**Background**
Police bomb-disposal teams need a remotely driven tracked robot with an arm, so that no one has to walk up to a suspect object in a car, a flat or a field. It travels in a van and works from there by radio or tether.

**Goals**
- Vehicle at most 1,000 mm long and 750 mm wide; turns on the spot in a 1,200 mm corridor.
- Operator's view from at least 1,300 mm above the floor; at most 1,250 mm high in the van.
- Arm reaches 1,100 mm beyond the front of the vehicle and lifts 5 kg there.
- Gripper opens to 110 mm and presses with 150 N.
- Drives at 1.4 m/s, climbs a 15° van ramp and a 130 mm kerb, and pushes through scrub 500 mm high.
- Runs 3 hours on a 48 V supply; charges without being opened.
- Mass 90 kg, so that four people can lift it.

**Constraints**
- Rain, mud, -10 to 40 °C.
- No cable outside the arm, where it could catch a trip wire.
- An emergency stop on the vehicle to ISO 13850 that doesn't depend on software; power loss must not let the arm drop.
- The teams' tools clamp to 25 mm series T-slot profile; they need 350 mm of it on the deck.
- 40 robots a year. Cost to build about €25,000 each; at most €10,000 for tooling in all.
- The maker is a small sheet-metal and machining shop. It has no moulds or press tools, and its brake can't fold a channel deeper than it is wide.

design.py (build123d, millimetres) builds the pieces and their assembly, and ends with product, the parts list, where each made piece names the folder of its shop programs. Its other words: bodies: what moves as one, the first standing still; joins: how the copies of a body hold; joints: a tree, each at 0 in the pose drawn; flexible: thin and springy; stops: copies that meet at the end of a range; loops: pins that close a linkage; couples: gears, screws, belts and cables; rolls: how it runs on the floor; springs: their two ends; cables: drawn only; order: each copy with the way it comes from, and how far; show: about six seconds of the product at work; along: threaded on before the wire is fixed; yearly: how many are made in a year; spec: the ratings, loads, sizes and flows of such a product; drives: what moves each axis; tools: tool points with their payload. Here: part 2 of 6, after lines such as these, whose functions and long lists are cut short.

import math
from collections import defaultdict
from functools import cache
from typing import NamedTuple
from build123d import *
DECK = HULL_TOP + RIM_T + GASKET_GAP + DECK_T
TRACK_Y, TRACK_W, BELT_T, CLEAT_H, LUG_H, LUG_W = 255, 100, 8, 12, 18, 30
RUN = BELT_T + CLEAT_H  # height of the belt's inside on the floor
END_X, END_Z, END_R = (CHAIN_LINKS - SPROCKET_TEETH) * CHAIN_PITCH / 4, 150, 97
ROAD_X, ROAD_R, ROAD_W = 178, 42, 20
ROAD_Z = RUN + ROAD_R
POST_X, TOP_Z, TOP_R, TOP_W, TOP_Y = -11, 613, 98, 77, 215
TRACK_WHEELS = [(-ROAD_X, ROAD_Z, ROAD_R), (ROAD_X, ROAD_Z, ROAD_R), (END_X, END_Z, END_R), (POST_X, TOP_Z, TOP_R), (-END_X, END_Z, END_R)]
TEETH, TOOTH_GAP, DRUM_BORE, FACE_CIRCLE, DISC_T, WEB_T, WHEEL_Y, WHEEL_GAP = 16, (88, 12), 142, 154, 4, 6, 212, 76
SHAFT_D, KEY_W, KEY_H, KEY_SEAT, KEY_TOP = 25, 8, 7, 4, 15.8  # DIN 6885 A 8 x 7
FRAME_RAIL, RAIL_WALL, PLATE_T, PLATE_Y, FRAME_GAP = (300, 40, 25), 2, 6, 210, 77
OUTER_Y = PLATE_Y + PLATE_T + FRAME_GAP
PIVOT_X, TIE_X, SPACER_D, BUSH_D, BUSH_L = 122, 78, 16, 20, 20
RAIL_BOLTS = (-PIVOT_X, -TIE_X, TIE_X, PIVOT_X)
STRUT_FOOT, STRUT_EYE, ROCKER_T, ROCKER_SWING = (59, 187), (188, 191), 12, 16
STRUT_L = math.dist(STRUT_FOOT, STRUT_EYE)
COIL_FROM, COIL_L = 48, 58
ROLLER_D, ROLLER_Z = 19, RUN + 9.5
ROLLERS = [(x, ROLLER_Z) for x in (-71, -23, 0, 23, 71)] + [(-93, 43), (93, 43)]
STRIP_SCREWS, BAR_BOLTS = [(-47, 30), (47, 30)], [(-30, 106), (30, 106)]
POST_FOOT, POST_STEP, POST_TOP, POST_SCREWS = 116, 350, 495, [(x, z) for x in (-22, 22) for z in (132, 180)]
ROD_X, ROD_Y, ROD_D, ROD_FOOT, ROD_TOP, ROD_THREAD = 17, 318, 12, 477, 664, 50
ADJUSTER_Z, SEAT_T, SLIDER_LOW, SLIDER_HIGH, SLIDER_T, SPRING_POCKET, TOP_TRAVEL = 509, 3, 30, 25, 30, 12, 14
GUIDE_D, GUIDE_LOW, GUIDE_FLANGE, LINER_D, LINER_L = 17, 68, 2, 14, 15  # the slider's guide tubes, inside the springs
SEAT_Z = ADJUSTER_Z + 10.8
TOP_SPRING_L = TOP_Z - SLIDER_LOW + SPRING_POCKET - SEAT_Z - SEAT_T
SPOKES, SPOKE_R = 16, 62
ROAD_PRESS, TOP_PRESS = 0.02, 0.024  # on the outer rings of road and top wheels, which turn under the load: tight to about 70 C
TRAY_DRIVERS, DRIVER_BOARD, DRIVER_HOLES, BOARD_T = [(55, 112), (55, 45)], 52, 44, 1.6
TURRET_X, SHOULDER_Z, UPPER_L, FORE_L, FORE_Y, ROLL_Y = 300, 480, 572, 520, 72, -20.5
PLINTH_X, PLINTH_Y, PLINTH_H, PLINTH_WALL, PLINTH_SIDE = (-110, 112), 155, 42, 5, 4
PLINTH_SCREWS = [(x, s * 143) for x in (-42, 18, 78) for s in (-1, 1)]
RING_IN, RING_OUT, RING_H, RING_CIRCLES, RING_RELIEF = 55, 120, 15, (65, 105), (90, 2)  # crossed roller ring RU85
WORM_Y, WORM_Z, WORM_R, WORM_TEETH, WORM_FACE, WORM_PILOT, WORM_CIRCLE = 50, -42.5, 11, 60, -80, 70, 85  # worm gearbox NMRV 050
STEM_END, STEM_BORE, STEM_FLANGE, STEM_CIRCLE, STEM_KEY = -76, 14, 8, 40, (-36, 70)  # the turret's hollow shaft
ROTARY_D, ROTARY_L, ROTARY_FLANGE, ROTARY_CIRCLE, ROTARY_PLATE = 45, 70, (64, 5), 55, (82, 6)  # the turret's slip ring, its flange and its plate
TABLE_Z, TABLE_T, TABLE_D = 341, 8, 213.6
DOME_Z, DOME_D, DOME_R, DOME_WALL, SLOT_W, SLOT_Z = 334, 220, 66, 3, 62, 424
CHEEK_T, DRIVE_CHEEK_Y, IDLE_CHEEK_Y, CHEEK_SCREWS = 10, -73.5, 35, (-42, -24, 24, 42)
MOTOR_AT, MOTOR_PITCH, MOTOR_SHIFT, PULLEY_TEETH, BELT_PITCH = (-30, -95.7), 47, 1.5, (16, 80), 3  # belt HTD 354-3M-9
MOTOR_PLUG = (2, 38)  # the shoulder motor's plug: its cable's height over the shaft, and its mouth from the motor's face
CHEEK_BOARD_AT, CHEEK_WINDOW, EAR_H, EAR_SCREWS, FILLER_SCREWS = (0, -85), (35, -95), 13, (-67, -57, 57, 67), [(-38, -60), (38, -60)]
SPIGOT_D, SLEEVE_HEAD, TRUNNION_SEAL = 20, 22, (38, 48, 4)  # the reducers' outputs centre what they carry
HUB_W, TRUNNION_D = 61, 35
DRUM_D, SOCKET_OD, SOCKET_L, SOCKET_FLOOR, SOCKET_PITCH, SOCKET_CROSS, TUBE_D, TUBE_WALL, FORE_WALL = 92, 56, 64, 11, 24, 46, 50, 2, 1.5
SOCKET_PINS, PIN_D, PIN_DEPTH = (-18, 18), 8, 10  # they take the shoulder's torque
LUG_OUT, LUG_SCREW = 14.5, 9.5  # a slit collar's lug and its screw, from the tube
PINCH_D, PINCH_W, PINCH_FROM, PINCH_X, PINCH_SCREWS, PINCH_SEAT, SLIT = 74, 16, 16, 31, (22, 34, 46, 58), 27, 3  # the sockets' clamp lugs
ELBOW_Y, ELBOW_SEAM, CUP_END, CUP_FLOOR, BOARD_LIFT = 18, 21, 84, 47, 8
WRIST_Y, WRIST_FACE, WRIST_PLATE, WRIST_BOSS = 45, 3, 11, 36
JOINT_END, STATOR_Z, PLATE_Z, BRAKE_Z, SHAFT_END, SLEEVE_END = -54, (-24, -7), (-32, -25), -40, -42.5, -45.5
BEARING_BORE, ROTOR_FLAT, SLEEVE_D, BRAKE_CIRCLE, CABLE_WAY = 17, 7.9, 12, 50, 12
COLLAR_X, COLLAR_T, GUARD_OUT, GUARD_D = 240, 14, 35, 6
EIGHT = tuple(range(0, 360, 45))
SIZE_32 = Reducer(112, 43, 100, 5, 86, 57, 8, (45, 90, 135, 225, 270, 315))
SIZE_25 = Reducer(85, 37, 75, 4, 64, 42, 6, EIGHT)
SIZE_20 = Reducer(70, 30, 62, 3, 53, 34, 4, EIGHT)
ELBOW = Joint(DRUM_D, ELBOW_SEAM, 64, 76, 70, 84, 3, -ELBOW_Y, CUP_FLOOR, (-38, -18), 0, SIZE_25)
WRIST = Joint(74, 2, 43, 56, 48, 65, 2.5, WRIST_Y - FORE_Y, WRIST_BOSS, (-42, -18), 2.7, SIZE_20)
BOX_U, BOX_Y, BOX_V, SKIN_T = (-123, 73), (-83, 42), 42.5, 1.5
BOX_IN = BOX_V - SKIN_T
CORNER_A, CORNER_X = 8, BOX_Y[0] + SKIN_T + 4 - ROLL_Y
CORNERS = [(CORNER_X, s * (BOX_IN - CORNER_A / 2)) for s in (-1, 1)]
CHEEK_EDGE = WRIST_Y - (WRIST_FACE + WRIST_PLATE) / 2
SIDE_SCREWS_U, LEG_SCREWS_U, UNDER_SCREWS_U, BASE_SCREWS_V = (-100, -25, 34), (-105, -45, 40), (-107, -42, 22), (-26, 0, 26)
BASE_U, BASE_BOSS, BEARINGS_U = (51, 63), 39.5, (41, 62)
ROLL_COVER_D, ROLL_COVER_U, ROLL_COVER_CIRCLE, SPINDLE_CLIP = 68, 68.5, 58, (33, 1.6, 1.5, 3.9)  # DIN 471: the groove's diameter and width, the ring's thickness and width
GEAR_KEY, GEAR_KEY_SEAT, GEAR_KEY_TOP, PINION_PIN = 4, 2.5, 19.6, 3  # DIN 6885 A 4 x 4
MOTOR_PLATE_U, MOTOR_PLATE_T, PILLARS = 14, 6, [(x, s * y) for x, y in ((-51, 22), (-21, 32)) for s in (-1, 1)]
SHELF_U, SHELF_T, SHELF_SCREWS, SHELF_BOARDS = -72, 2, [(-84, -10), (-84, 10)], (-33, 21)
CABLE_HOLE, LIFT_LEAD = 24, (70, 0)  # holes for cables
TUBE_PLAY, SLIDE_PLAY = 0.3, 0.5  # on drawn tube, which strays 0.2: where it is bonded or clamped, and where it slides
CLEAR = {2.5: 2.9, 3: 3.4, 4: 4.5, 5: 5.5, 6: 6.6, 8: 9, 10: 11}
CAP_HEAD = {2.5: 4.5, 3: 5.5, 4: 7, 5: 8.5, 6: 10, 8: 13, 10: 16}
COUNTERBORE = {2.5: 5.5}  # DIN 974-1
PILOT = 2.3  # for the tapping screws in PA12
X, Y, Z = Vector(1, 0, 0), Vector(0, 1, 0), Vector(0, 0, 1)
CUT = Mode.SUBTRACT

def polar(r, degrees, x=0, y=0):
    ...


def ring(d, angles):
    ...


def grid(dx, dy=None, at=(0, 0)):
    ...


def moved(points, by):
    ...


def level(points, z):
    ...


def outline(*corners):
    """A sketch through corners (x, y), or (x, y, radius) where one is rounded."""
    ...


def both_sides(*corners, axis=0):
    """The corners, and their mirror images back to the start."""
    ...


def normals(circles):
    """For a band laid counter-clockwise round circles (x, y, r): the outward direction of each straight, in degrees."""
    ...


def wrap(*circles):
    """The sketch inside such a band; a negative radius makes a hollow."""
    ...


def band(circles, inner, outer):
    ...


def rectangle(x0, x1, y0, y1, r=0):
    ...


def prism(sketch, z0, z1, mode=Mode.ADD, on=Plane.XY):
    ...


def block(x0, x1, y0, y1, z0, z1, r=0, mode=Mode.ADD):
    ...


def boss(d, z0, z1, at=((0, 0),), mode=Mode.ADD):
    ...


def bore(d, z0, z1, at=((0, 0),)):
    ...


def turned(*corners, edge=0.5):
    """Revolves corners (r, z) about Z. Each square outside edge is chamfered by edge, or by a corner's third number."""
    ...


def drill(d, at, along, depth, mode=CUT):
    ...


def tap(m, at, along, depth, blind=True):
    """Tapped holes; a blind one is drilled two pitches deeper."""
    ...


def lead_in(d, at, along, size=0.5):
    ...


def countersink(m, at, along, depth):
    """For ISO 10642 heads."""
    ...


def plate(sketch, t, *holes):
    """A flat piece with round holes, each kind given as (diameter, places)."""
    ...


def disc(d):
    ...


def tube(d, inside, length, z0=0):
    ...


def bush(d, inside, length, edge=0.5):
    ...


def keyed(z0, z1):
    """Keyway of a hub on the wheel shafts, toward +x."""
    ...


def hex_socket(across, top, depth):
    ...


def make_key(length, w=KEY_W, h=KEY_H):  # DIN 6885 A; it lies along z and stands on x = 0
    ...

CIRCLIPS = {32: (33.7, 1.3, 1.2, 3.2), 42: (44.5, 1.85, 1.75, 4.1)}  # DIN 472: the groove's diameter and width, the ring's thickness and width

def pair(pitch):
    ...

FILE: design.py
def belt_stations():
    """Even steps along the middle of the belt: x, z, the outward direction, and the wheel that each lies on."""
    wheels = [(x, z, r + BELT_T / 2) for x, z, r in TRACK_WHEELS]
    ways, legs = normals(wheels), []
    for k, (x, z, r) in enumerate(wheels):
        nx, nz, nr = wheels[(k + 1) % len(wheels)]
        legs += [(r * math.radians((ways[k] - ways[k - 1]) % 360), k, True), (math.dist(polar(r, ways[k], x, z), polar(nr, ways[k], nx, nz)), k, False)]
    total = sum(leg[0] for leg in legs)
    count = round(total / (2 * math.pi * (END_R + BELT_T / 2) / TEETH))
    for n in range(count):
        s = (n + 0.5) * total / count
        for length, k, curved in legs:
            if s <= length:
                break
            s -= length
        x, z, r = wheels[k]
        way = ways[k - 1] + math.degrees(s / r) if curved else ways[k]
        yield (*polar(0 if curved else s, way + 90, *polar(r, way, x, z)), way, k if curved else None)


def make_track():
    """Drawn as seen from the side: y is the height."""
    places = [Location((x, z, 0), way) for x, z, way, _ in belt_stations()]
    t = BELT_T / 2
    with BuildSketch() as tread:
        add(band(TRACK_WHEELS, 0, BELT_T))
        with Locations(*places):
            add(both_sides((0, -13), (t + CLEAT_H, -8.5), axis=1))
    with BuildSketch() as lugs:
        with Locations(*places):
            add(both_sides((-t - LUG_H, -4), (0, -10), axis=1))
    with BuildPart() as p:
        prism(tread.sketch, -TRACK_W / 2, TRACK_W / 2)
        prism(lugs.sketch, -LUG_W / 2, LUG_W / 2)
        for z in (-TRACK_W / 4, 0, TRACK_W / 4):
            prism(band(TRACK_WHEELS, RUN - 5, RUN + 5), z - 2, z + 2, CUT)
    return p.part


# ================================================================ track frame and suspension (flat pieces as seen from the side)
FRAME_BOLTS = [(x, END_Z) for x in RAIL_BOLTS]
STRUT_BOLTS = [(s * STRUT_FOOT[0], STRUT_FOOT[1]) for s in (-1, 1)]
ROCKER_AXLE, ROCKER_EYE = (ROAD_X - PIVOT_X, ROAD_Z - END_Z), (STRUT_EYE[0] - PIVOT_X, STRUT_EYE[1] - END_Z)
SLEEVE_L = (FRAME_GAP - BUSH_L) / 2 - 0.1
AXLE_HALF, ROAD_SUNK, ROAD_WEB, ROAD_POCKET = 23.5, 3.5, 3, (21, 37)


def make_frame_rail():
    l, h, w = FRAME_RAIL
    with BuildPart() as p:
        prism(rectangle(-h / 2, h / 2, 0, w, 2.5), -l / 2, l / 2, on=Plane.YZ)
        prism(rectangle(RAIL_WALL - h / 2, h / 2 - RAIL_WALL, RAIL_WALL, w - RAIL_WALL, 0.5), -l / 2, l / 2, CUT, Plane.YZ)
        bore(CLEAR[8], 0, w, [(x, 0) for x in RAIL_BOLTS])
        bore(SPACER_D + 0.5, 0, RAIL_WALL, [(x, 0) for x in RAIL_BOLTS])
    return p.part


def make_rail_sleeve():  # keeps the bolt from crushing the rail
    return bush(SPACER_D, CLEAR[8], FRAME_RAIL[2] - RAIL_WALL)


def make_frame_plate():
    return plate(both_sides((98, 95, 40), (152, 150, 26), (108, 200, 40)), PLATE_T, (CLEAR[8], FRAME_BOLTS + STRUT_BOLTS + moved(POST_SCREWS, (POST_X, 0))), (CLEAR[6], BAR_BOLTS))


def make_frame_spacer():
    r = SPACER_D / 2 - 0.04  # hard anodised, it runs with 0.055 of play in the pressed bush
    with BuildPart() as p:
        turned((0, 0), (r, 0), (r, FRAME_GAP), (0, FRAME_GAP))
        tap(8, [(0, 0, 0)], Z, 18)
        tap(8, [(0, 0, FRAME_GAP)], -Z, 18)
    return p.part


def make_spacer_sleeve():
    return bush(22, SPACER_D + 0.2, SLEEVE_L)


def make_pivot_bush():  # the press closes its bore by 0.03
    return bush(BUSH_D + 0.05, SPACER_D + 0.03, BUSH_L)


def make_rocker():
    (ax, az), (ex, ez) = ROCKER_AXLE, ROCKER_EYE
    return plate(wrap((0, 0, 18), (ax, az, 15), (ex, ez, 11), (ex - 24, ez - 15, -10)), ROCKER_T, (BUSH_D, [(0, 0)]), (16, [ROCKER_AXLE]), (8.1, [ROCKER_EYE]))


def make_road_axle():  # pressed into the rocker up to its collar
    h = AXLE_HALF
    with BuildPart() as p:
        turned((0, -h - 9.8), (6, -h - 9.8), (6, -h), (8.025, -h), (8.025, ROCKER_T / 2), (10, ROCKER_T / 2), (10, h - 8), (8.025, h - 8), (8.025, h), (6, h), (6, h + 9.8), (0, h + 9.8))
        tap(8, [(0, 0, -h - 9.8)], Z, 17)
        tap(8, [(0, 0, h + 9.8)], -Z, 17)
    return p.part


def make_road_wheel():  # for a 6201 and its circlip; its outer face is z = 0
    (groove, width, *_), (hub, rim), back, seat = CIRCLIPS[32], ROAD_POCKET, -ROAD_SUNK - 13, (32 - ROAD_PRESS) / 2
    with BuildPart() as p:
        turned((rim, -ROAD_W), (ROAD_R, -ROAD_W, 2.5), (ROAD_R, 0, 2.5), (seat, 0), (seat, -ROAD_SUNK - 10), (13, -ROAD_SUNK - 10), (13, back), (rim, back))
        bore(groove, -ROAD_SUNK, width - ROAD_SUNK)
        add(tube(2 * rim, 2 * hub, -ROAD_WEB - back, back), mode=CUT)
    return p.part


def make_strut_body():
    """The coil-over's barrel along z, from its eye; the pin lies along x."""
    with BuildPart() as p:
        drill(26, [(-BUSH_L / 2, 0, 0)], X, BUSH_L, Mode.ADD)
        turned((0, 10), (6, 10), (6, 16), (9, 16), (9, COIL_FROM - 6), (17, COIL_FROM - 6), (17, COIL_FROM), (9, COIL_FROM), (9, 74), (0, 74))
        drill(SPACER_D, [(-BUSH_L / 2, 0, 0)], X, BUSH_L)
        bore(8.1, 40, 74)
    return p.part


def make_strut_rod():
    cup = COIL_FROM + COIL_L
    with BuildPart() as p:
        turned((0, 54), (4, 54), (4, cup), (17, cup), (17, cup + 4), (0, cup + 4))
        prism(wrap((-8, cup + 3, 0), (8, cup + 3, 0), (0, STRUT_L, 8)), -11.2, 11.2, on=Plane.YZ)
        block(-ROCKER_T / 2 - 0.2, ROCKER_T / 2 + 0.2, -10, 10, cup + 8, STRUT_L + 10, mode=CUT)
        drill(8.1, [(-12, 0, STRUT_L)], X, 24)
    return p.part


def make_strut_spring():
    return tube(33, 23, COIL_L)


def make_roller_bar():
    return plate(both_sides((80, RUN + 3.5, 10), (108, 40, 10), (92, 66, 10), (44, 66, 6), (44, 117, 6)), PLATE_T, (6, ROLLERS), (CLEAR[4], STRIP_SCREWS), (CLEAR[6], BAR_BOLTS))


STRIP_T = 15


def make_guide_strip():
    return plate(both_sides((62, RUN + 2), (74, RUN + 9), (74, RUN + 20)), STRIP_T, (4, STRIP_SCREWS))


def make_roller_stud():
    with BuildPart() as p:
        turned((0, 0.2 - PLATE_T), (3, 0.2 - PLATE_T), (3, 0), (6, 0, 0), (6, 0.6), (4, 0.6), (4, 7.6), (5, 7.6), (5, 8.6), (0, 8.6), edge=0)
        hex_socket(3, 8.6, 3)
    return p.part


def make_roller():
    return tube(ROLLER_D, 8.1, 6.8, 0.7)


POST_Y = OUTER_Y + PLATE_T
ROD_OUT, POST_T, POST_NECK = ROD_Y - POST_Y, 40, 30
RODS = [(-ROD_X, 0), (ROD_X, 0)]


def make_post():
    with BuildPart() as p:
        prism(both_sides((40, POST_FOOT, 4), (38, POST_STEP), (35, POST_STEP + 8, 12), (35, POST_TOP)), 0, POST_T)
        for z0, z1 in ((0, ROD_OUT - POST_NECK / 2), (ROD_OUT + POST_NECK / 2, POST_T)):
            block(-50, 50, POST_STEP, POST_TOP, z0, z1, mode=CUT)
        prism(both_sides((12, POST_FOOT + 5, 9), (12, 191, 6), (34, 191, 9), (34, POST_STEP - 5, 9)), 0, 37, CUT)
        block(-31, 31, POST_STEP + 6, ROD_FOOT - 14, 0, ROD_OUT + 12, 9, CUT)
        tap(8, level(POST_SCREWS, 0), Z, 17)
        tap(12, [(x, POST_TOP, ROD_OUT) for x, _ in RODS], -Y, POST_TOP - ROD_FOOT + 3)
    return p.part


ROD_L = ROD_TOP - ROD_FOOT


def make_guide_rod():
    with BuildPart() as p:
        turned((0, 0), (ROD_D / 2, 0, 1.2), (ROD_D / 2, ROD_L), (0, ROD_L))
        tap(6, [(0, 0, ROD_L)], -Z, 14)
    return p.part


def make_spring_seat():
    """Its sleeve centres the spring and stops the guide tube."""
    top = TOP_Z - GUIDE_LOW - TOP_TRAVEL - SEAT_Z
    with BuildPart() as p:
        turned((6.2, 0), (12, 0), (12, SEAT_T), (GUIDE_D / 2, SEAT_T), (GUIDE_D / 2, top), (6.2, top), edge=0.3)
    return p.part


def make_guide_tube():
    """Pressed into the slider. It holds two liners 78 apart, against the belt's 63 of overhang; the spring bears on its flange."""
    r, seat = GUIDE_D / 2 + 0.015, SPRING_POCKET - SLIDER_LOW
    with BuildPart() as p:
        turned((LINER_D / 2, -GUIDE_LOW), (r, -GUIDE_LOW), (r, seat), (12, seat), (12, seat + GUIDE_FLANGE), (r, seat + GUIDE_FLANGE), (r, SLIDER_HIGH), (LINER_D / 2, SLIDER_HIGH), edge=0.3)
    return p.part


def make_top_spring():
    return tube(24, 18, TOP_SPRING_L)


def make_slider():
    """The origin is on the wheel's axis, which runs along y."""
    with BuildPart() as p:
        block(-32, 32, -SLIDER_T / 2, SLIDER_T / 2, -SLIDER_LOW, SLIDER_HIGH, 3)
        bore(GUIDE_D, -SLIDER_LOW, SLIDER_HIGH, RODS)
        bore(25, -SLIDER_LOW, SPRING_POCKET + GUIDE_FLANGE - SLIDER_LOW, RODS)
        drill(CLEAR[10], [(0, -SLIDER_T / 2, 0)], Y, SLIDER_T)
        drill(17, [(0, -SLIDER_T / 2, 0)], Y, 10)
    return p.part


def make_top_bar():
    with BuildPart() as p:
        block(-35, 35, -12, 12, 0, 16, 4)
        bore(CLEAR[6], 0, 16, RODS)
        bore(11, 9, 16, RODS)
        tap(8, [(0, 0, 16)], -Z, 16, blind=False)  # a forcing screw holds the slider down while the top wheel is fitted
    return p.part


TOP_WEB, TOP_BEARINGS, TOP_SCREWS = (2, 24), (6, 74), ring(12, range(45, 360, 90))  # the bearings lie either side of the belt's middle
TOP_HUB_D, TOP_FLANGE_D, TOP_FLANGE_T, TOP_HUB_SCREWS = 50, 72, 8, ring(62, range(0, 360, 60))
TOP_INSIDE = (TOP_BEARINGS[0] + 12, TOP_BEARINGS[1] - 12)
TOP_AXLE_L = ROD_Y - SLIDER_T / 2 - TOP_Y


def make_top_axle():
    with BuildPart() as p:
        turned((0, TOP_BEARINGS[0] + 0.2), (10, TOP_BEARINGS[0] + 0.2), (10, TOP_BEARINGS[1]), (13, TOP_BEARINGS[1]), (13, TOP_AXLE_L), (0, TOP_AXLE_L))
        tap(3, level(TOP_SCREWS, TOP_BEARINGS[0] + 0.2), Z, 10)
        tap(10, [(0, 0, TOP_AXLE_L)], -Z, 18)
    return p.part


def make_top_washer():
    with BuildPart() as p:
        turned((0, 0), (13, 0), (13, 3), (0, 3))
        bore(CLEAR[3], 0, 3, TOP_SCREWS)
    return p.part


def spoke_gap():
    with BuildSketch() as s:
        with BuildLine() as middle:
            RadiusArc(polar(41, 0), polar(SPOKE_R - 5, 24), -45)
        SlotArc(middle.wire(), 6.6)
    return s.sketch


def make_top_hub():  # for two 6004, each pressed onto a circlip
    (groove, width, *_), r, (z0, z1), end, seat = CIRCLIPS[42], TOP_HUB_D / 2 - 0.03, TOP_WEB, TOP_BEARINGS[1] + 1, (42 - TOP_PRESS) / 2
    with BuildPart() as p:
        turned((seat, z0), (r, z0), (r, z1), (TOP_FLANGE_D / 2, z1), (TOP_FLANGE_D / 2, z1 + TOP_FLANGE_T), (r, z1 + TOP_FLANGE_T), (r, end), (seat, end))
        for z in (TOP_INSIDE[0], TOP_INSIDE[1] - width):
            bore(groove, z, z + width)
        bore(4, z1, z1 + TOP_FLANGE_T, TOP_HUB_SCREWS)
    return p.part


def make_top_spacer():  # between the inner rings
    return bush(25, 20.1, TOP_INSIDE[1] - TOP_INSIDE[0])


def make_top_wheel():  # screwed to its hub's flange; z = 0 is the face toward the hull
    g0, g1 = TRACK_Y - TOP_Y - LUG_W / 2 - 2, TRACK_Y - TOP_Y + LUG_W / 2 + 2
    with BuildPart() as p:
        turned((SPOKE_R, 0, 0.5), (TOP_R, 0, 3), (TOP_R, g0, 0), (SPOKE_R + 8, g0), (SPOKE_R + 8, g1), (TOP_R, g1, 0), (TOP_R, TOP_W, 3), (SPOKE_R, TOP_W, 1),
               (SPOKE_R, TOP_WEB[1]), (TOP_HUB_D / 2, TOP_WEB[1]), (TOP_HUB_D / 2, TOP_WEB[0]), (SPOKE_R, TOP_WEB[0]))
        bore(CLEAR[4], *TOP_WEB, TOP_HUB_SCREWS)
        with BuildSketch(Plane.XY.offset(TOP_WEB[0])):
            with PolarLocations(0, SPOKES):
                add(spoke_gap())
        extrude(amount=TOP_WEB[1] - TOP_WEB[0], mode=CUT)
    return p.part


# ================================================================ turret
RING_INNER_SCREWS, RING_OUTER_SCREWS = (ring(d, [a + 22.5 for a in EIGHT]) for d in RING_CIRCLES)
RING_Z, CEILING = PLINTH_H - RING_H, PLINTH_H - PLINTH_WALL
CASE_SCREWS, CASE_GRIP, STEM_SCREWS = ring(WORM_CIRCLE, range(45, 360, 90)), 15, ring(STEM_CIRCLE, EIGHT)
HEAD_PITCH, TURRET_HEAD_X, TURRET_LEAD_X, TURRET_CODE_D = 15, 77, 96, 142  # encoder read heads
TABLE_BOSS = TABLE_Z - DECK - PLINTH_H
STEM_TOP = PLINTH_H - 4
DOME_SCREWS, CROWN_SCREW = (45, 135, 225, 315), 35
CHEEK_R = SIZE_32.d / 2 + 2
CROWN_WAY, CROWN_AT = Plane.XZ.from_local_coords(polar(1, CROWN_SCREW)), Vector(0, DRIVE_CHEEK_Y - CHEEK_T / 2, 0)


def make_plinth():
    (x0, x1), w = PLINTH_X, PLINTH_SIDE
    wall = [c for x, y in PLINTH_SCREWS if y > 0 for c in ((x - 9, PLINTH_Y - w, 8.5), (x - 9, y - 9, 6), (x + 9, y - 9, 6), (x + 9, PLINTH_Y - w, 8.5))]
    with BuildPart() as p:
        block(x0, x1, -PLINTH_Y, PLINTH_Y, 0, PLINTH_H, 4)
        prism(both_sides((x0 + w, PLINTH_Y - w, 8.5), *wall, (x1 - w, PLINTH_Y - w, 8.5), axis=1), 0, CEILING, CUT)
        boss(RING_OUT + 12, RING_Z - 10, CEILING)
        boss(WORM_CIRCLE + 31, 0, RING_Z)
        bore(RING_OUT, RING_Z, PLINTH_H)
        lead_in(RING_OUT, [(0, 0, PLINTH_H)], -Z)
        bore(RING_RELIEF[0], RING_Z - RING_RELIEF[1], RING_Z)
        bore(60, 0, RING_Z)
        bore(WORM_PILOT, 0, 4)
        bore(CLEAR[8], 0, RING_Z, CASE_SCREWS)
        bore(14, CASE_GRIP, RING_Z, CASE_SCREWS)
        tap(5, level(RING_OUTER_SCREWS, RING_Z), -Z, 12)
        bore(CLEAR[6], 0, PLINTH_H, PLINTH_SCREWS)
        bore(11, PLINTH_H - 7, PLINTH_H, PLINTH_SCREWS)
        bore(2.5, CEILING, PLINTH_H, [(TURRET_HEAD_X, s * HEAD_PITCH / 2) for s in (-1, 1)])
        bore(6, CEILING, PLINTH_H, [(TURRET_LEAD_X, 0)])
    return p.part


def make_roller_ring_outer():
    with BuildPart() as p:
        add(tube(RING_OUT, 86.2, RING_H))
        bore(CLEAR[5], 0, RING_H, RING_OUTER_SCREWS)
        bore(9.5, RING_H - 5, RING_H, RING_OUTER_SCREWS)
    return p.part


def make_roller_ring_inner():
    return plate(disc(86), RING_H, (RING_IN, [(0, 0)]), (5, RING_INNER_SCREWS))


def make_worm_wheel():  # on its hollow shaft, drawn to its pitch circle, from the worm's height
    r, end = WORM_Y - WORM_R - 0.2, 3.5 - WORM_Z
    with BuildPart() as p:
        turned((SHAFT_D / 2, -end), (20, -end), (20, -9), (r, -9), (r, 9), (20, 9), (20, end), (SHAFT_D / 2, end))
        keyed(-end, end)
    return p.part


def make_worm():  # drawn to its pitch circle
    with BuildPart() as p:
        turned((0, WORM_FACE + 2), (8, WORM_FACE + 2), (8, -20), (WORM_R, -20), (WORM_R, 20), (8, 20), (8, 50), (0, 50))
        prism(flatted(8, 3), WORM_FACE, WORM_FACE + 22, CUT)
    return p.part


def flatted(d, to):
    """A shaft's section with one flat, toward +x."""
    with BuildSketch() as s:
        Circle(d / 2)
        add(rectangle(to, d, -d, d), mode=CUT)
    return s.sketch


def make_worm_case():  # sealed and filled with oil; its mounting face is z = 0
    with BuildPart() as p:
        block(-60, 60, -60, WORM_Y + 34, 2 * WORM_Z, 0, 12)
        prism(rectangle(WORM_Y - 28, WORM_Y + 28, WORM_Z - 28, WORM_Z + 28, 4), WORM_FACE, -48, on=Plane.YZ)
        boss(WORM_PILOT - 0.02, 0, 2.5)
        bore(40.1, 2 * WORM_Z, 2.5)
        bore(2 * (WORM_Y - WORM_R + 2), WORM_Z - 9.1, WORM_Z + 9.1)
        drill(16.1, [(WORM_FACE, WORM_Y, WORM_Z)], X, 50.1 - WORM_FACE)
        drill(2 * WORM_R + 2, [(-20.1, WORM_Y, WORM_Z)], X, 40.2)
        bore(8, -12, 0, CASE_SCREWS)
        bore(8, 2 * WORM_Z, 2 * WORM_Z + 12, CASE_SCREWS)
        drill(4, [(WORM_FACE, y, z) for y, z in grid(MOTOR_PITCH, at=(WORM_Y, WORM_Z))], X, 12)
    return p.part


TURRET_MOTOR_L = 130


def make_turret_motor():
    with BuildPart() as p:
        turned((0, -TURRET_MOTOR_L), (21, -TURRET_MOTOR_L), (21, 0), (0, 0))
        block(-28, 28, -28, 28, -6, 0, 4)
        bore(8.1, -10, 0)
        bore(CLEAR[4], -6, 0, grid(MOTOR_PITCH))
    return p.part


STEM_KEY_AT = Pos(SHAFT_D / 2 - KEY_SEAT, 0, STEM_KEY[0])


def make_turret_shaft():  # from the turntable into the gearbox; the arm's cables run through it
    r, under, spigot = SHAFT_D / 2 - 0.015, STEM_TOP - STEM_FLANGE, CABLE_HOLE / 2 - 0.01
    with BuildPart() as p:
        turned((STEM_BORE / 2, STEM_END), (r, STEM_END, 1.5), (r, under), (26, under), (26, STEM_TOP), (spigot, STEM_TOP), (spigot, STEM_TOP + 3), (STEM_BORE / 2, STEM_TOP + 3))
        bore(CLEAR[5], under, STEM_TOP, STEM_SCREWS)
        with Locations(STEM_KEY_AT):
            add(make_key(STEM_KEY[1]), mode=CUT)
    return p.part


ROTARY_SCREWS, ROTARY_Z, ROTARY_STUB = ring(ROTARY_CIRCLE, range(0, 360, 90)), 2 * WORM_Z - ROTARY_PLATE[1], 13


def make_slip_ring_plate():  # under the gearbox
    a, t = ROTARY_PLATE[0] / 2, ROTARY_PLATE[1]
    return plate(rectangle(-a, a, -a, a, 8), t, (42, [(0, 0)]), (CLEAR[8], CASE_SCREWS), (4, ROTARY_SCREWS))


def make_turret_slip_ring():  # it hangs from z = 0
    r, t = ROTARY_FLANGE[0] / 2, ROTARY_FLANGE[1]
    with BuildPart() as p:
        turned((0, -ROTARY_L), (ROTARY_D / 2, -ROTARY_L), (ROTARY_D / 2, -t), (r, -t), (r, 0), (0, 0))
        bore(SHAFT_D, -20, 0)
        bore(CLEAR[4], -t, 0, ROTARY_SCREWS)
    return p.part


def make_turret_slip_ring_rotor():  # its pin stands in the keyway of the worm wheel's hollow shaft
    with BuildPart() as p:
        boss(SHAFT_D - 0.2, -19.9, ROTARY_STUB)
        drill(KEY_W - 0.2, [(0, 0, ROTARY_STUB - 5)], X, KEY_TOP - 0.5, Mode.ADD)
    return p.part


def make_gearmotor(d, length, shaft, m, holes):
    """A round gearmotor; its face is z = 0."""
    with BuildPart() as p:
        turned((0, -length), (d / 2 - 1, -length), (d / 2 - 1, -length / 2), (d / 2, -length / 2), (d / 2, 0), (0, 0))
        bore(shaft + 0.1, -10, 0)
        bore(m, -8, 0, holes)
    return p.part


def make_motor_shaft(d, length, flat_from=2):
    with BuildPart() as p:
        boss(d, -9.9, flat_from)
        prism(flatted(d, d / 2 - 1), flat_from, length)
    return p.part


def make_pinned_shaft(length, pin_at):
    with BuildPart() as p:
        boss(8, -9.9, length)
        drill(PINION_PIN, [(-4, 0, pin_at)], X, 8)
    return p.part


def make_read_head():
    return plate(rectangle(-5, 5, -11, 11, 1), 6, (CLEAR[2.5], [(0, s * HEAD_PITCH / 2) for s in (-1, 1)]))


CHEEK_FEET, EAR_FEET = [(x, DRIVE_CHEEK_Y - CHEEK_T / 2) for x in CHEEK_SCREWS], [(x, IDLE_CHEEK_Y + CHEEK_T / 2) for x in EAR_SCREWS]

def make_turntable():  # z = 0 is its underside
    with BuildPart() as p:
        turned((CABLE_HOLE / 2, -TABLE_BOSS - 4), (RING_IN / 2 - 0.02, -TABLE_BOSS - 4), (RING_IN / 2 - 0.02, -TABLE_BOSS), (40, -TABLE_BOSS), (40, -6), (TURRET_CODE_D / 2 - 6.02, -6), (TURRET_CODE_D / 2 - 6.02, 0),
               (TABLE_D / 2, 0), (TABLE_D / 2, TABLE_T), (CABLE_HOLE / 2, TABLE_T, 2))
        bore(CLEAR[5], -TABLE_BOSS, TABLE_T, RING_INNER_SCREWS)
        tap(5, level(STEM_SCREWS, -TABLE_BOSS - 4), Z, 13)
        tap(5, level(EAR_FEET, 0), Z, TABLE_T, blind=False)
        bore(CLEAR[6], -6, TABLE_T, CHEEK_FEET)
        bore(11, -6, 3.5, CHEEK_FEET)
        for a in DOME_SCREWS:
            tap(4, [(*polar(TABLE_D / 2, a), TABLE_T / 2)], Vector(*polar(-1, a)), 9)
    return p.part


CHEEK_FOOT = TABLE_Z + TABLE_T - SHOULDER_Z


def cheek_blank(foot, r):
    """Stands on y = CHEEK_FOOT, with the shoulder's axis at the origin."""
    prism(wrap((-foot, CHEEK_FOOT, 0), (foot, CHEEK_FOOT, 0), (0, 0, r)), 0, CHEEK_T)


def make_drive_cheek():  # its lip centres the reducer on the 3001 that carries the wave generator; z = 0 is its inner face
    with BuildPart() as p:
        cheek_blank(62, CHEEK_R)
        tap(6, [(x, CHEEK_FOOT, CHEEK_T / 2) for x in CHEEK_SCREWS], Y, 17)
        tap(4, [(*polar(CHEEK_R, CROWN_SCREW), CHEEK_T / 2)], Vector(*polar(-1, CROWN_SCREW)), 9)
        add(tube(2 * CHEEK_R, SIZE_32.d, 3, -3))
        boss(38, CHEEK_T, 14)
        bore(27.98, 0, 12)
        lead_in(27.98, [(0, 0, 0)], Z)
        bore(22, 0, 14, [(0, 0), MOTOR_AT])
        bore(40, 0, CHEEK_T, [(32, -92)])
        bore(SIZE_32.screw, 0, CHEEK_T, ring(SIZE_32.circle, EIGHT))
        with BuildSketch():  # the motor slides in them to tension the belt
            with Locations(*grid(MOTOR_PITCH, at=MOTOR_AT)):
                SlotCenterToCenter(2 * MOTOR_SHIFT, CLEAR[4], rotation=math.degrees(math.atan2(*MOTOR_AT[::-1])))
        extrude(amount=CHEEK_T, mode=CUT)
    return p.part


CHEEK_HEAD_Y = -29
SHOULDER_CODE_D = 46


def make_idle_cheek():  # for a 6807; z = 0 is its outer face
    with BuildPart() as p:
        cheek_blank(46, 46)
        prism(both_sides((72.5, CHEEK_FOOT), (72.5, CHEEK_FOOT + EAR_H, 1), (46, CHEEK_FOOT + EAR_H, 6.5), (46, 0)), 0, CHEEK_T)
        drill(CLEAR[5], [(x, CHEEK_FOOT, CHEEK_T / 2) for x in EAR_SCREWS], Y, EAR_H)
        bore(CLEAR[3], 0, CHEEK_T, FILLER_SCREWS)
        bore(46.98, CHEEK_T - 7, CHEEK_T)
        lead_in(46.98, [(0, 0, CHEEK_T)], -Z)
        bore(43, 0, CHEEK_T)
        bore(3, 0, CHEEK_T, grid(DRIVER_HOLES, at=CHEEK_BOARD_AT))
        bore(2.5, 0, CHEEK_T, moved(pair(HEAD_PITCH), (0, CHEEK_HEAD_Y)))
        bore(14, 0, CHEEK_T, [CHEEK_WINDOW])
    return p.part


def make_reducer_housing(size):  # circular spline and the bearing's outer ring
    with BuildPart() as p:
        add(tube(size.d, size.out_d + 0.4, size.length - 0.6))
        bore(CLEAR[size.screw], 0, size.length, ring(size.circle, EIGHT))
        bore(CAP_HEAD[size.screw] + 0.5, REDUCER_GRIP[size], size.length, ring(size.circle, EIGHT))
    return p.part


REDUCER_GRIP = {SIZE_32: 31, SIZE_25: 27, SIZE_20: 23}  # under the heads of its screws


def make_flexspline(size):  # with the bearing's inner ring and the output flange
    r = size.out_d / 2
    with BuildPart() as p:
        turned((r - 3, 1), (r, 1), (r, size.length), (SPIGOT_D / 2, size.length), (SPIGOT_D / 2, size.length - 13), (r - 3, size.length - 13), edge=0)
        bore(size.out_screw, size.length - 12, size.length, ring(size.out_circle, size.out_places))
    return p.part


def make_wave_generator(size):
    with BuildPart() as p:
        boss(size.out_d - 6.4, 1, 12)
        prism(flatted(BEARING_BORE - 0.02, ROTOR_FLAT), 1, 12, CUT)
    return p.part


PULLEY_Z, PULLEY_W = -CHEEK_T - 3, 10  # the belt's inner edge, from the reducer's face
PULLEY_WEB, PULLEY_PIN = 8, 8
PULLEY_R = [n * BELT_PITCH / 2 / math.pi - 0.4 for n in PULLEY_TEETH]


def make_shoulder_input():  # wave generator with input shaft
    with BuildPart() as p:
        boss(SIZE_32.out_d - 6.4, 1, 14)
        boss(16, 0, 1)
        boss(12, PULLEY_Z, 0)
        prism(flatted(12, 5), PULLEY_Z - PULLEY_W, PULLEY_Z)
    return p.part


def make_motor_pulley():  # HTD 3M, drawn over its teeth, with two flanges and a pinned hub; z = 0 is the motor's face
    z0, z1 = -PULLEY_Z, PULLEY_W - PULLEY_Z
    with BuildPart() as p:
        turned((4, 4), (8, 4), (8, z0 - 1), (10, z0 - 1), (10, z0), (PULLEY_R[0], z0), (PULLEY_R[0], z1), (10, z1), (10, z1 + 1), (4, z1 + 1), edge=0.3)
        drill(PINION_PIN, [(-8, 0, PULLEY_PIN)], X, 16)
    return p.part


def make_input_pulley():  # HTD 3M, drawn over its teeth; its set screw lies deep, on the shaft's flat
    with BuildPart() as p:
        boss(2 * PULLEY_R[1], -PULLEY_W, 0)
        bore(12, -PULLEY_W, 0)
        bore(60, -PULLEY_W, -PULLEY_WEB)
        drill(5, [(0, 0, -PULLEY_WEB / 2)], X, PULLEY_R[1] + 1)
    return p.part


def make_input_collar():  # between the bearing and the pulley
    return bush(16, 12.1, PULLEY_W - PULLEY_WEB - PULLEY_Z - 12, 0.3)


def make_shoulder_belt():
    return plate(band([(*MOTOR_AT, PULLEY_R[0]), (0, 0, PULLEY_R[1])], 0, 1.3), PULLEY_W - 1)


def make_shoulder_motor():  # its face is z = 0
    with BuildPart() as p:
        block(-28.5, 28.5, -28.5, 28.5, -100, 0, 4)
        block(26, 40, MOTOR_PLUG[0] - 8, MOTOR_PLUG[0] + 8, -MOTOR_PLUG[1], -12, 2)
        bore(8.1, -10, 0)
        bore(4, -9, 0, grid(MOTOR_PITCH))
    return p.part


def socket_holes(r, z):
    """The four tapped holes for a tube socket that sits toward +x on a drum."""
    tap(6, [(r, y, z + k) for y, k in grid(SOCKET_PITCH)], -X, 11.5)


def make_shoulder_hub():  # z = 0 is its middle
    h, t, spigot, land = HUB_W / 2, TRUNNION_D / 2, SPIGOT_D / 2 - 0.01, TRUNNION_SEAL[0] / 2
    with BuildPart() as p:
        turned((0, -h - 4), (spigot, -h - 4), (spigot, -h), (DRUM_D / 2, -h), (DRUM_D / 2, h), (land, h), (land, IDLE_CHEEK_Y), (t, IDLE_CHEEK_Y), (t, IDLE_CHEEK_Y + 15),
               (11, IDLE_CHEEK_Y + 15, 1.5), (11, -10), (0, -10))
        places = ring(SIZE_32.out_circle, SIZE_32.out_places)
        bore(CLEAR[SIZE_32.out_screw], -h, h, places)
        bore(CAP_HEAD[SIZE_32.out_screw] + 1, 15 - h, h, places)
        socket_holes(DRUM_D / 2, 0)
        drill(PIN_D, [(DRUM_D / 2, 0, z) for z in SOCKET_PINS], -X, PIN_DEPTH)
        drill(14, [(DRUM_D / 2, 0, 0)], -X, DRUM_D / 2)
    return p.part


def dome(inset):
    """The turret's skin, or the room inside it; z = 0 is the shoulder's axis."""
    r, big, neck, foot = DOME_R - inset, DOME_D / 2 - inset, 46 + inset, DOME_Z - SHOULDER_Z - inset
    side = wrap((-125, foot - 5, 0), (125, foot - 5, 0), (125, -neck, 0), (DOME_R + 46.01, 0, -neck), (0, 0, r), (-125, -62 - 1.7 * inset, 0))
    with BuildPart() as p:
        boss(2 * big, foot, DOME_R + 1)
        prism(side, -big - 5, big + 5, Mode.INTERSECT, Plane.XZ)
        crown = [e for e in p.edges() if e.center().Z > -70 and all(abs(math.hypot((e @ t).X, (e @ t).Y) - big) < 0.01 for t in (0.2, 0.5, 0.8)) and e.geom_type != GeomType.LINE]
        fillet(crown, 9 - inset)
    return p.part


def slot(more):
    """The arm's slot from the side, deeper by more; its floor drains forward."""
    low = SLOT_Z - SHOULDER_Z
    return outline((-125, -52 - more), (-60, -52 - more), (60, low - more), (125, low - more), (125, 80), (-125, 80))


def arch(r):
    return wrap((-r, -90, 0), (r, -90, 0), (0, 0, r))


SEAL_GAP = 0.3
ARCHES = (SIZE_32.d / 2 + SEAL_GAP, SLOT_W / 2, IDLE_CHEEK_Y), (DRUM_D / 2 + 2, -IDLE_CHEEK_Y, SLOT_W / 2)


def make_slot_filler():
    """Closes the openings by which the cover drops over reducer and hub; the cover's floor beds on its ledge."""
    with BuildPart() as p:
        for r, z0, z1 in ARCHES:
            prism(arch(r - SEAL_GAP), z0, z1, on=Plane.XZ)
        prism(slot(DOME_WALL), -IDLE_CHEEK_Y, IDLE_CHEEK_Y, Mode.INTERSECT, Plane.XZ)
        prism(slot(0), -SLOT_W / 2, SLOT_W / 2 + SEAL_GAP, CUT, Plane.XZ)
        prism(rectangle(-62, 62, -62, -50) - slot(DOME_WALL), -IDLE_CHEEK_Y, IDLE_CHEEK_Y, on=Plane.XZ)
        prism(disc(SIZE_32.d + 2 * SEAL_GAP) + rectangle(-60, 60, -12, 60), 0, IDLE_CHEEK_Y, CUT, Plane.XZ)
        drill(TRUNNION_SEAL[1], [(0, IDLE_CHEEK_Y, 0)], -Y, 10)
        screws = [(x, IDLE_CHEEK_Y, z) for x, z in FILLER_SCREWS]
        drill(8, screws, -Y, 14, Mode.ADD)
        drill(PILOT, screws, -Y, 11)
    return p.part


def make_turret_cover():
    w = SLOT_W / 2
    with BuildPart() as room:
        add(dome(DOME_WALL))
        prism(slot(DOME_WALL), -w - DOME_WALL, w + DOME_WALL, CUT, Plane.XZ)
    with BuildPart() as p:
        add(dome(0))
        add(room.part, mode=CUT)
        prism(slot(0), -w, w, CUT, Plane.XZ)
        for r, z0, z1 in ARCHES:  # it drops over the reducer and the hub
            prism(arch(r), z0, z1, CUT, Plane.XZ)
        for a in DOME_SCREWS:
            drill(CLEAR[4], [(*polar(DOME_D / 2, a), TABLE_Z + TABLE_T / 2 - SHOULDER_Z)], Vector(*polar(-1, a)), DOME_WALL + 1)
        pad = [CROWN_AT + CROWN_WAY * CHEEK_R]
        drill(10, pad, CROWN_WAY, DOME_R - CHEEK_R - 1, Mode.ADD)
        drill(CLEAR[4], pad, CROWN_WAY, DOME_R - CHEEK_R)
    return p.part


# ================================================================ tubes and sockets
def pinch_outline():
    """A socket from its mouth, with the clamp's lug toward +x."""
    with BuildSketch() as s:
        Circle(SOCKET_OD / 2)
        add(rectangle(0, PINCH_D / 2 + 1, -PINCH_W / 2, PINCH_W / 2))
        fillet([v for v in s.vertices() if abs(abs(v.Y) - PINCH_W / 2) < 0.01 and v.X < SOCKET_OD / 2], 8.5)
    return s.sketch


def socket(drum, heads=-1, pins=()):
    """A slit clamp for a tube along z, on a drum of that diameter whose axis is y; heads is the side of its screws' heads."""
    r, out, inside = drum / 2, SOCKET_OD / 2, TUBE_D / 2 + 0.025
    with BuildPart() as p:
        turned((9, 15), (out, 15, 0), (out, r + PINCH_FROM), (PINCH_D / 2, r + PINCH_FROM), (PINCH_D / 2, r + SOCKET_L), (inside, r + SOCKET_L), (inside, r + SOCKET_FLOOR), (9, r + SOCKET_FLOOR))
        prism(pinch_outline(), 0, r + SOCKET_L, Mode.INTERSECT)
        drill(drum, [(0, -SOCKET_OD, 0)], Y, 2 * SOCKET_OD)
        bore(CLEAR[6], 0, r + SOCKET_FLOOR, grid(SOCKET_PITCH))
        for y in pins:
            bore(PIN_D, 0, r + SOCKET_FLOOR, [(0, y)])
        block(PINCH_SEAT, PINCH_D, heads * PINCH_W / 2, heads * out, r + PINCH_FROM, r + SOCKET_L, mode=CUT)
        prism(wrap((0, r + SOCKET_FLOOR + SLIT, SLIT / 2), (0, r + SOCKET_L, SLIT / 2)), inside - 1, PINCH_D, CUT, Plane.YZ)
        screws = [(PINCH_X, 0, r + z) for z in PINCH_SCREWS]
        drill(CLEAR[4], screws, heads * Y, out)
        tap(4, screws, -heads * Y, out, blind=False)
        tap(4, [(0, 0, r + SOCKET_CROSS)], -X, out, blind=False)
    return p.part


def make_shoulder_socket():
    return socket(DRUM_D, 1, SOCKET_PINS)


def make_tube_socket():
    return socket(DRUM_D)


def make_wrist_socket():
    with BuildPart() as p:
        add(socket(WRIST.d))
        tap(3, [(0, -SOCKET_OD / 2, FORE_L - GUARD_END - ROD_SCREW_Z)], Y, 4, blind=False)  # for the guard rod's block
    return p.part


def arm_tube(length, wall):
    """The tip of a screw in each socket sets it square."""
    with BuildPart() as p:
        add(tube(TUBE_D, TUBE_D - 2 * wall, length))
        drill(4.1, [(0, 0, z) for z in (SOCKET_CROSS - SOCKET_FLOOR, length - SOCKET_CROSS + SOCKET_FLOOR)], -X, TUBE_D)
    return p.part


UPPER_TUBE_L, FORE_TUBE_L = UPPER_L - DRUM_D - 2 * SOCKET_FLOOR, FORE_L - (DRUM_D + WRIST.d) / 2 - 2 * SOCKET_FLOOR


def make_upper_arm_tube():
    return arm_tube(UPPER_TUBE_L, TUBE_WALL)


def make_forearm_tube():
    return arm_tube(FORE_TUBE_L, FORE_WALL)


def slit_lug(s, d, height, head):
    """Slits the lug, toward s * x, of a collar on a tube of d, and drills it for an M4 whose head lies toward head."""
    block(*sorted((0, s * d)), -SLIT / 2, SLIT / 2, 0, height, mode=CUT)
    screw = [(s * (d / 2 + LUG_SCREW), 0, height / 2)]
    drill(CLEAR[4], screw, head, PINCH_W / 2)
    tap(4, screw, -head, PINCH_W / 2, blind=False)


def make_forearm_collar():
    """+x is up, and the guard rod lies toward -y."""
    with BuildSketch() as s:
        Circle(TUBE_D / 2 + 4)
        add(rectangle(0, TUBE_D / 2 + LUG_OUT, -PINCH_W / 2, PINCH_W / 2, 2))
        add(rectangle(-34, 0, -6, 6, 2))
        add(wrap((0, 0, 7), (0, -GUARD_OUT, 7)))
        fillet([v for v in s.vertices() if abs(math.hypot(v.X, v.Y) - TUBE_D / 2 - 4) < 0.01], 3.5 - 0.3)
    with BuildPart() as p:
        add(plate(s.sketch, COLLAR_T, (TUBE_D + TUBE_PLAY, [(0, 0)]), (GUARD_D + 0.05, [(0, -GUARD_OUT)])))
        slit_lug(1, TUBE_D, COLLAR_T, Y)
    return p.part


GUARD_END = FORE_L - WRIST.d / 2 - SOCKET_L + 24
ROD_SCREW_Z, ROD_SCREW_SUNK = 4, 1.8  # beyond the rod's end, with its head flush


def make_guard_rod():
    with BuildPart() as p:
        boss(GUARD_D, 0, GUARD_END - COLLAR_X)
    return p.part


def make_rod_block():
    """Lies along the wrist socket, whose axis is z."""
    with BuildPart() as p:
        block(-7, 7, -GUARD_OUT - 6, -20, -24, 8, 2)
        bore(SOCKET_OD + 0.1, -24, 8)
        bore(GUARD_D + 0.1, -24, 0, [(0, -GUARD_OUT)])
        drill(CLEAR[3], [(0, -GUARD_OUT - 6, ROD_SCREW_Z)], Y, 15)
        drill(6, [(0, -GUARD_OUT - 6, ROD_SCREW_Z)], Y, ROD_SCREW_SUNK)
    return p.part


# ================================================================ elbow and wrist joints
CAP_PLACES, BRAKE_PLACES, PLATE_PLACES = (45, 135, 225, 315), (60, 180, 300), (30, 120, 240)
DRUM_CAP_T, CAP_SPIGOT, O_RING = 2, 5, 1.5


def joint_housing(j):
    """Holds the stator and the front bearing of the rotor; the tube's socket sits toward +x."""
    with BuildPart() as p:
        turned((j.room / 2, JOINT_END), (j.d / 2, JOINT_END), (j.d / 2, j.lip), (j.reducer.d / 2, j.lip), (j.reducer.d / 2, 0), (11, 0), (11, -2), (13, -2), (13, STATOR_Z[1]),
               (j.stator / 2, STATOR_Z[1]), (j.stator / 2, PLATE_Z[1]), (j.room / 2, PLATE_Z[1]))
        tap(j.reducer.screw, level(ring(j.reducer.circle, EIGHT), 0), -Z, 9.5)
        tap(j.screw, level(ring(j.plate_circle, PLATE_PLACES), PLATE_Z[1]), Z, 7)
        tap(j.screw, level(ring(j.cap_circle, CAP_PLACES), JOINT_END), Z, 8)
        socket_holes(j.d / 2, j.socket_z)
        prism(wrap(*[(0, z, CABLE_WAY / 2) for z in j.way_z]), j.stator / 2 - 2, j.d / 2, CUT, Plane.YZ)  # the cables' way from the socket to the cap
    return p.part


def make_elbow_housing():
    return joint_housing(ELBOW)


def make_wrist_housing():
    return joint_housing(WRIST)


def bearing_plate(j):  # for a 6803
    z0, z1 = PLATE_Z
    with BuildPart() as p:
        turned((11, z0), (j.room / 2 - 0.02, z0), (j.room / 2 - 0.02, z1), (13, z1), (13, z0 + 1), (11, z0 + 1), edge=0.3)
        bore(2.5, z0, z1, ring(BRAKE_CIRCLE, BRAKE_PLACES))
        bore(CLEAR[j.screw], z0, z1, ring(j.plate_circle, PLATE_PLACES))
        if j.sunk:  # the heads lie under the brake
            bore(COUNTERBORE[j.screw], z0, z0 + j.sunk, ring(j.plate_circle, PLATE_PLACES))
    return p.part


def make_elbow_bearing_plate():
    return bearing_plate(ELBOW)


def make_wrist_bearing_plate():
    return bearing_plate(WRIST)


def make_rotor_shaft():
    r = BEARING_BORE / 2
    with BuildPart() as p:
        turned((6.5, SHAFT_END), (r, SHAFT_END), (r, PLATE_Z[0] + 6), (9.7, PLATE_Z[0] + 6), (9.7, STATOR_Z[1]), (r, STATOR_Z[1]), (r, 12), (6.5, 12), edge=0.3)
        block(ROTOR_FLAT, r, -r, r, 0.5, 12, mode=CUT)
    return p.part


def make_stator(j):
    return tube(j.stator - 0.04, 0.62 * j.stator + 1, STATOR_Z[1] - STATOR_Z[0], STATOR_Z[0])


def make_rotor(j):
    return tube(0.62 * j.stator, 19.44, STATOR_Z[1] - STATOR_Z[0] - 4, STATOR_Z[0] + 2)


def make_brake():
    with BuildPart() as p:
        add(tube(55, 20, PLATE_Z[0] - BRAKE_Z, BRAKE_Z))
        bore(42, PLATE_Z[0] - 3, PLATE_Z[0])
        bore(CLEAR[2.5], BRAKE_Z, PLATE_Z[0], ring(BRAKE_CIRCLE, BRAKE_PLACES))
    return p.part


def make_brake_disc():
    return tube(41, BEARING_BORE + 0.04, 2.6, PLATE_Z[0] - 2.8)


def make_joint_encoder():  # reads the rings on rotor and sleeve
    with BuildPart() as p:
        add(tube(55, 30, 2, BRAKE_Z - 2))
        block(-22, -14.5, -5, 5, SLEEVE_END, BRAKE_Z - 1)
        bore(CLEAR[2.5], BRAKE_Z - 2, BRAKE_Z, ring(BRAKE_CIRCLE, BRAKE_PLACES))
    return p.part


def cable_sleeve(j):  # pressed into the reducer's output, it centres the next link and the code ring
    r, face, seat, head = SLEEVE_D / 2, j.reducer.length, SPIGOT_D / 2 + 0.01, SLEEVE_HEAD / 2 - 0.01
    with BuildPart() as p:
        turned((r - 1, SLEEVE_END), (r, SLEEVE_END), (r, face - 12), (seat, face - 12), (seat, face), (head, face, 0), (head, j.sleeve_to), (r - 1, j.sleeve_to, 1.5))
    return p.part


def make_elbow_sleeve():
    return cable_sleeve(ELBOW)


def make_wrist_sleeve():
    return cable_sleeve(WRIST)


def joint_cap(j):
    """z = 0 is the face that lies on the drum; its spigot carries an O-ring."""
    r, groove = j.room / 2 - 0.03, j.room / 2 - 0.8 * O_RING
    with BuildPart() as p:
        turned((0, DRUM_CAP_T), (j.d / 2, DRUM_CAP_T), (j.d / 2, 0, 0), (r, 0), (r, -1.5, 0), (groove, -1.5), (groove, -3.6), (r, -3.6, 0), (r, -CAP_SPIGOT, 0.4), (r - 3, -CAP_SPIGOT, 0), (r - 3, 0), (0, 0))
        bore(CLEAR[j.screw], 0, DRUM_CAP_T, ring(j.cap_circle, CAP_PLACES))
    return p.part


def make_elbow_cap():
    return joint_cap(ELBOW)


def make_wrist_cap():
    return joint_cap(WRIST)


CUP_SOCKET = FORE_Y - ELBOW_Y


def make_elbow_cup():
    """The forearm's half of the drum, on the reducer's output."""
    size = ELBOW.reducer
    with BuildPart() as p:
        turned((size.d / 2 + 0.5, ELBOW_SEAM + 1), (DRUM_D / 2, ELBOW_SEAM + 1), (DRUM_D / 2, CUP_END), (ELBOW.room / 2, CUP_END), (ELBOW.room / 2, CUP_FLOOR), (SLEEVE_HEAD / 2, CUP_FLOOR),
               (SLEEVE_HEAD / 2, size.length), (size.d / 2 + 0.5, size.length))
        bore(CLEAR[size.out_screw], size.length, CUP_FLOOR, ring(size.out_circle, size.out_places))
        tap(3, level(grid(DRIVER_HOLES), CUP_FLOOR), -Z, 7)
        tap(ELBOW.screw, level(ring(ELBOW.cap_circle, CAP_PLACES), CUP_END), -Z, 8)
        socket_holes(DRUM_D / 2, CUP_SOCKET)
        drill(14, [(DRUM_D / 2, 0, CUP_SOCKET + 2)], -X, 10)
    return p.part


# ================================================================ wrist box
BASE_MID = sum(BASE_U) / 2
CHEEK_X = WRIST_Y - WRIST_PLATE - ROLL_Y  # the cheek's inner face, from the roll axis
BOX_X = [y - ROLL_Y for y in BOX_Y]
LID_SCREWS = CORNERS + [(CHEEK_EDGE - ROLL_Y, y) for _, y in CORNERS]
ROLL_COVER_SCREWS = ring(ROLL_COVER_CIRCLE, range(45, 360, 90))


def make_wrist_cheek():
    """The side of the wrist box, on the reducer's output: x is u, z the joint's axis."""
    size = WRIST.reducer
    with BuildPart() as p:
        block(*BOX_U, -BOX_IN, BOX_IN, WRIST_FACE, WRIST_PLATE)
        boss(size.d + 9, WRIST_PLATE, WRIST_BOSS)
        block(-70, -43, -34, 34, WRIST_FACE + 2.5, WRIST_PLATE, 8.5, CUT)
        block(-119, -96, -30, 30, WRIST_FACE + 2.5, WRIST_PLATE, 8.5, CUT)
        bore(size.d + 1.5, WRIST_FACE, size.length)
        lead_in(size.d + 1.5, [(0, 0, WRIST_FACE)], Z)
        bore(SLEEVE_HEAD, size.length, WRIST_BOSS)
        bore(CLEAR[size.out_screw], size.length, WRIST_BOSS, ring(size.out_circle, size.out_places))
        countersink(5, [(BASE_MID, v, WRIST_FACE) for v in BASE_SCREWS_V], Z, WRIST_PLATE)
        tap(4, level(SHELF_SCREWS, WRIST_FACE), Z, WRIST_PLATE - WRIST_FACE, blind=False)
        for s in (-1, 1):
            tap(3, [(u, s * BOX_IN, WRIST_Y - CHEEK_EDGE) for u in LEG_SCREWS_U], -s * Y, 8)
        tap(3, [(BOX_U[0], v, WRIST_Y - CHEEK_EDGE) for _, v in CORNERS], X, 8)
    return p.part


def make_wrist_base():
    """Carries the roll bearings; its shoulder takes a push on the gripper. From here on z is u, and x runs from the roll axis toward the cheek."""
    with BuildPart() as p:
        prism(both_sides((BOX_X[0] + SKIN_T, -BOX_IN, 2.5), (CHEEK_X, -BOX_IN), axis=1), *BASE_U)
        boss(56, BASE_BOSS, BASE_U[0])
        block(-57, -31, -16, 16, BASE_U[0], BASE_U[1] - 3, 8.5, CUT)
        bore(46.98, BEARINGS_U[0], BASE_U[1])
        lead_in(46.98, [(0, 0, BASE_U[1])], -Z)
        bore(43, BASE_BOSS, BEARINGS_U[0])
        tap(3, level(ROLL_COVER_SCREWS, BASE_U[1]), -Z, 8)
        bore(4, *BASE_U, PILLARS)
        bore(CLEAR[3], *BASE_U, CORNERS)
        tap(5, [(CHEEK_X, v, BASE_MID) for v in BASE_SCREWS_V], -X, 14)
    return p.part


def make_roll_cover():  # its spigot holds the bearings against a pull on the gripper, and it carries the spindle's seal
    _, seat, width = TRUNNION_SEAL
    with BuildPart() as p:
        turned((21.5, BEARINGS_U[1]), (23.47, BEARINGS_U[1]), (23.47, BASE_U[1]), (ROLL_COVER_D / 2, BASE_U[1]), (ROLL_COVER_D / 2, ROLL_COVER_U), (seat / 2, ROLL_COVER_U), (seat / 2, ROLL_COVER_U - width),
               (21.5, ROLL_COVER_U - width), edge=0.3)
        countersink(3, level(ROLL_COVER_SCREWS, ROLL_COVER_U), -Z, ROLL_COVER_U - BASE_U[1])
    return p.part


def make_corner_post():
    a = CORNER_A / 2
    with BuildPart() as p:
        block(-a, a, -a, a, BOX_U[0], BASE_U[0], 2)
        tap(3, [(0, 0, BOX_U[0])], Z, 8)
        tap(3, [(0, 0, BASE_U[0])], -Z, 9)
        tap(3, [(-a, 0, u) for u in SIDE_SCREWS_U], X, CORNER_A, blind=False)
        tap(3, [(0, -a, u) for u in UNDER_SCREWS_U], Y, CORNER_A, blind=False)
    return p.part
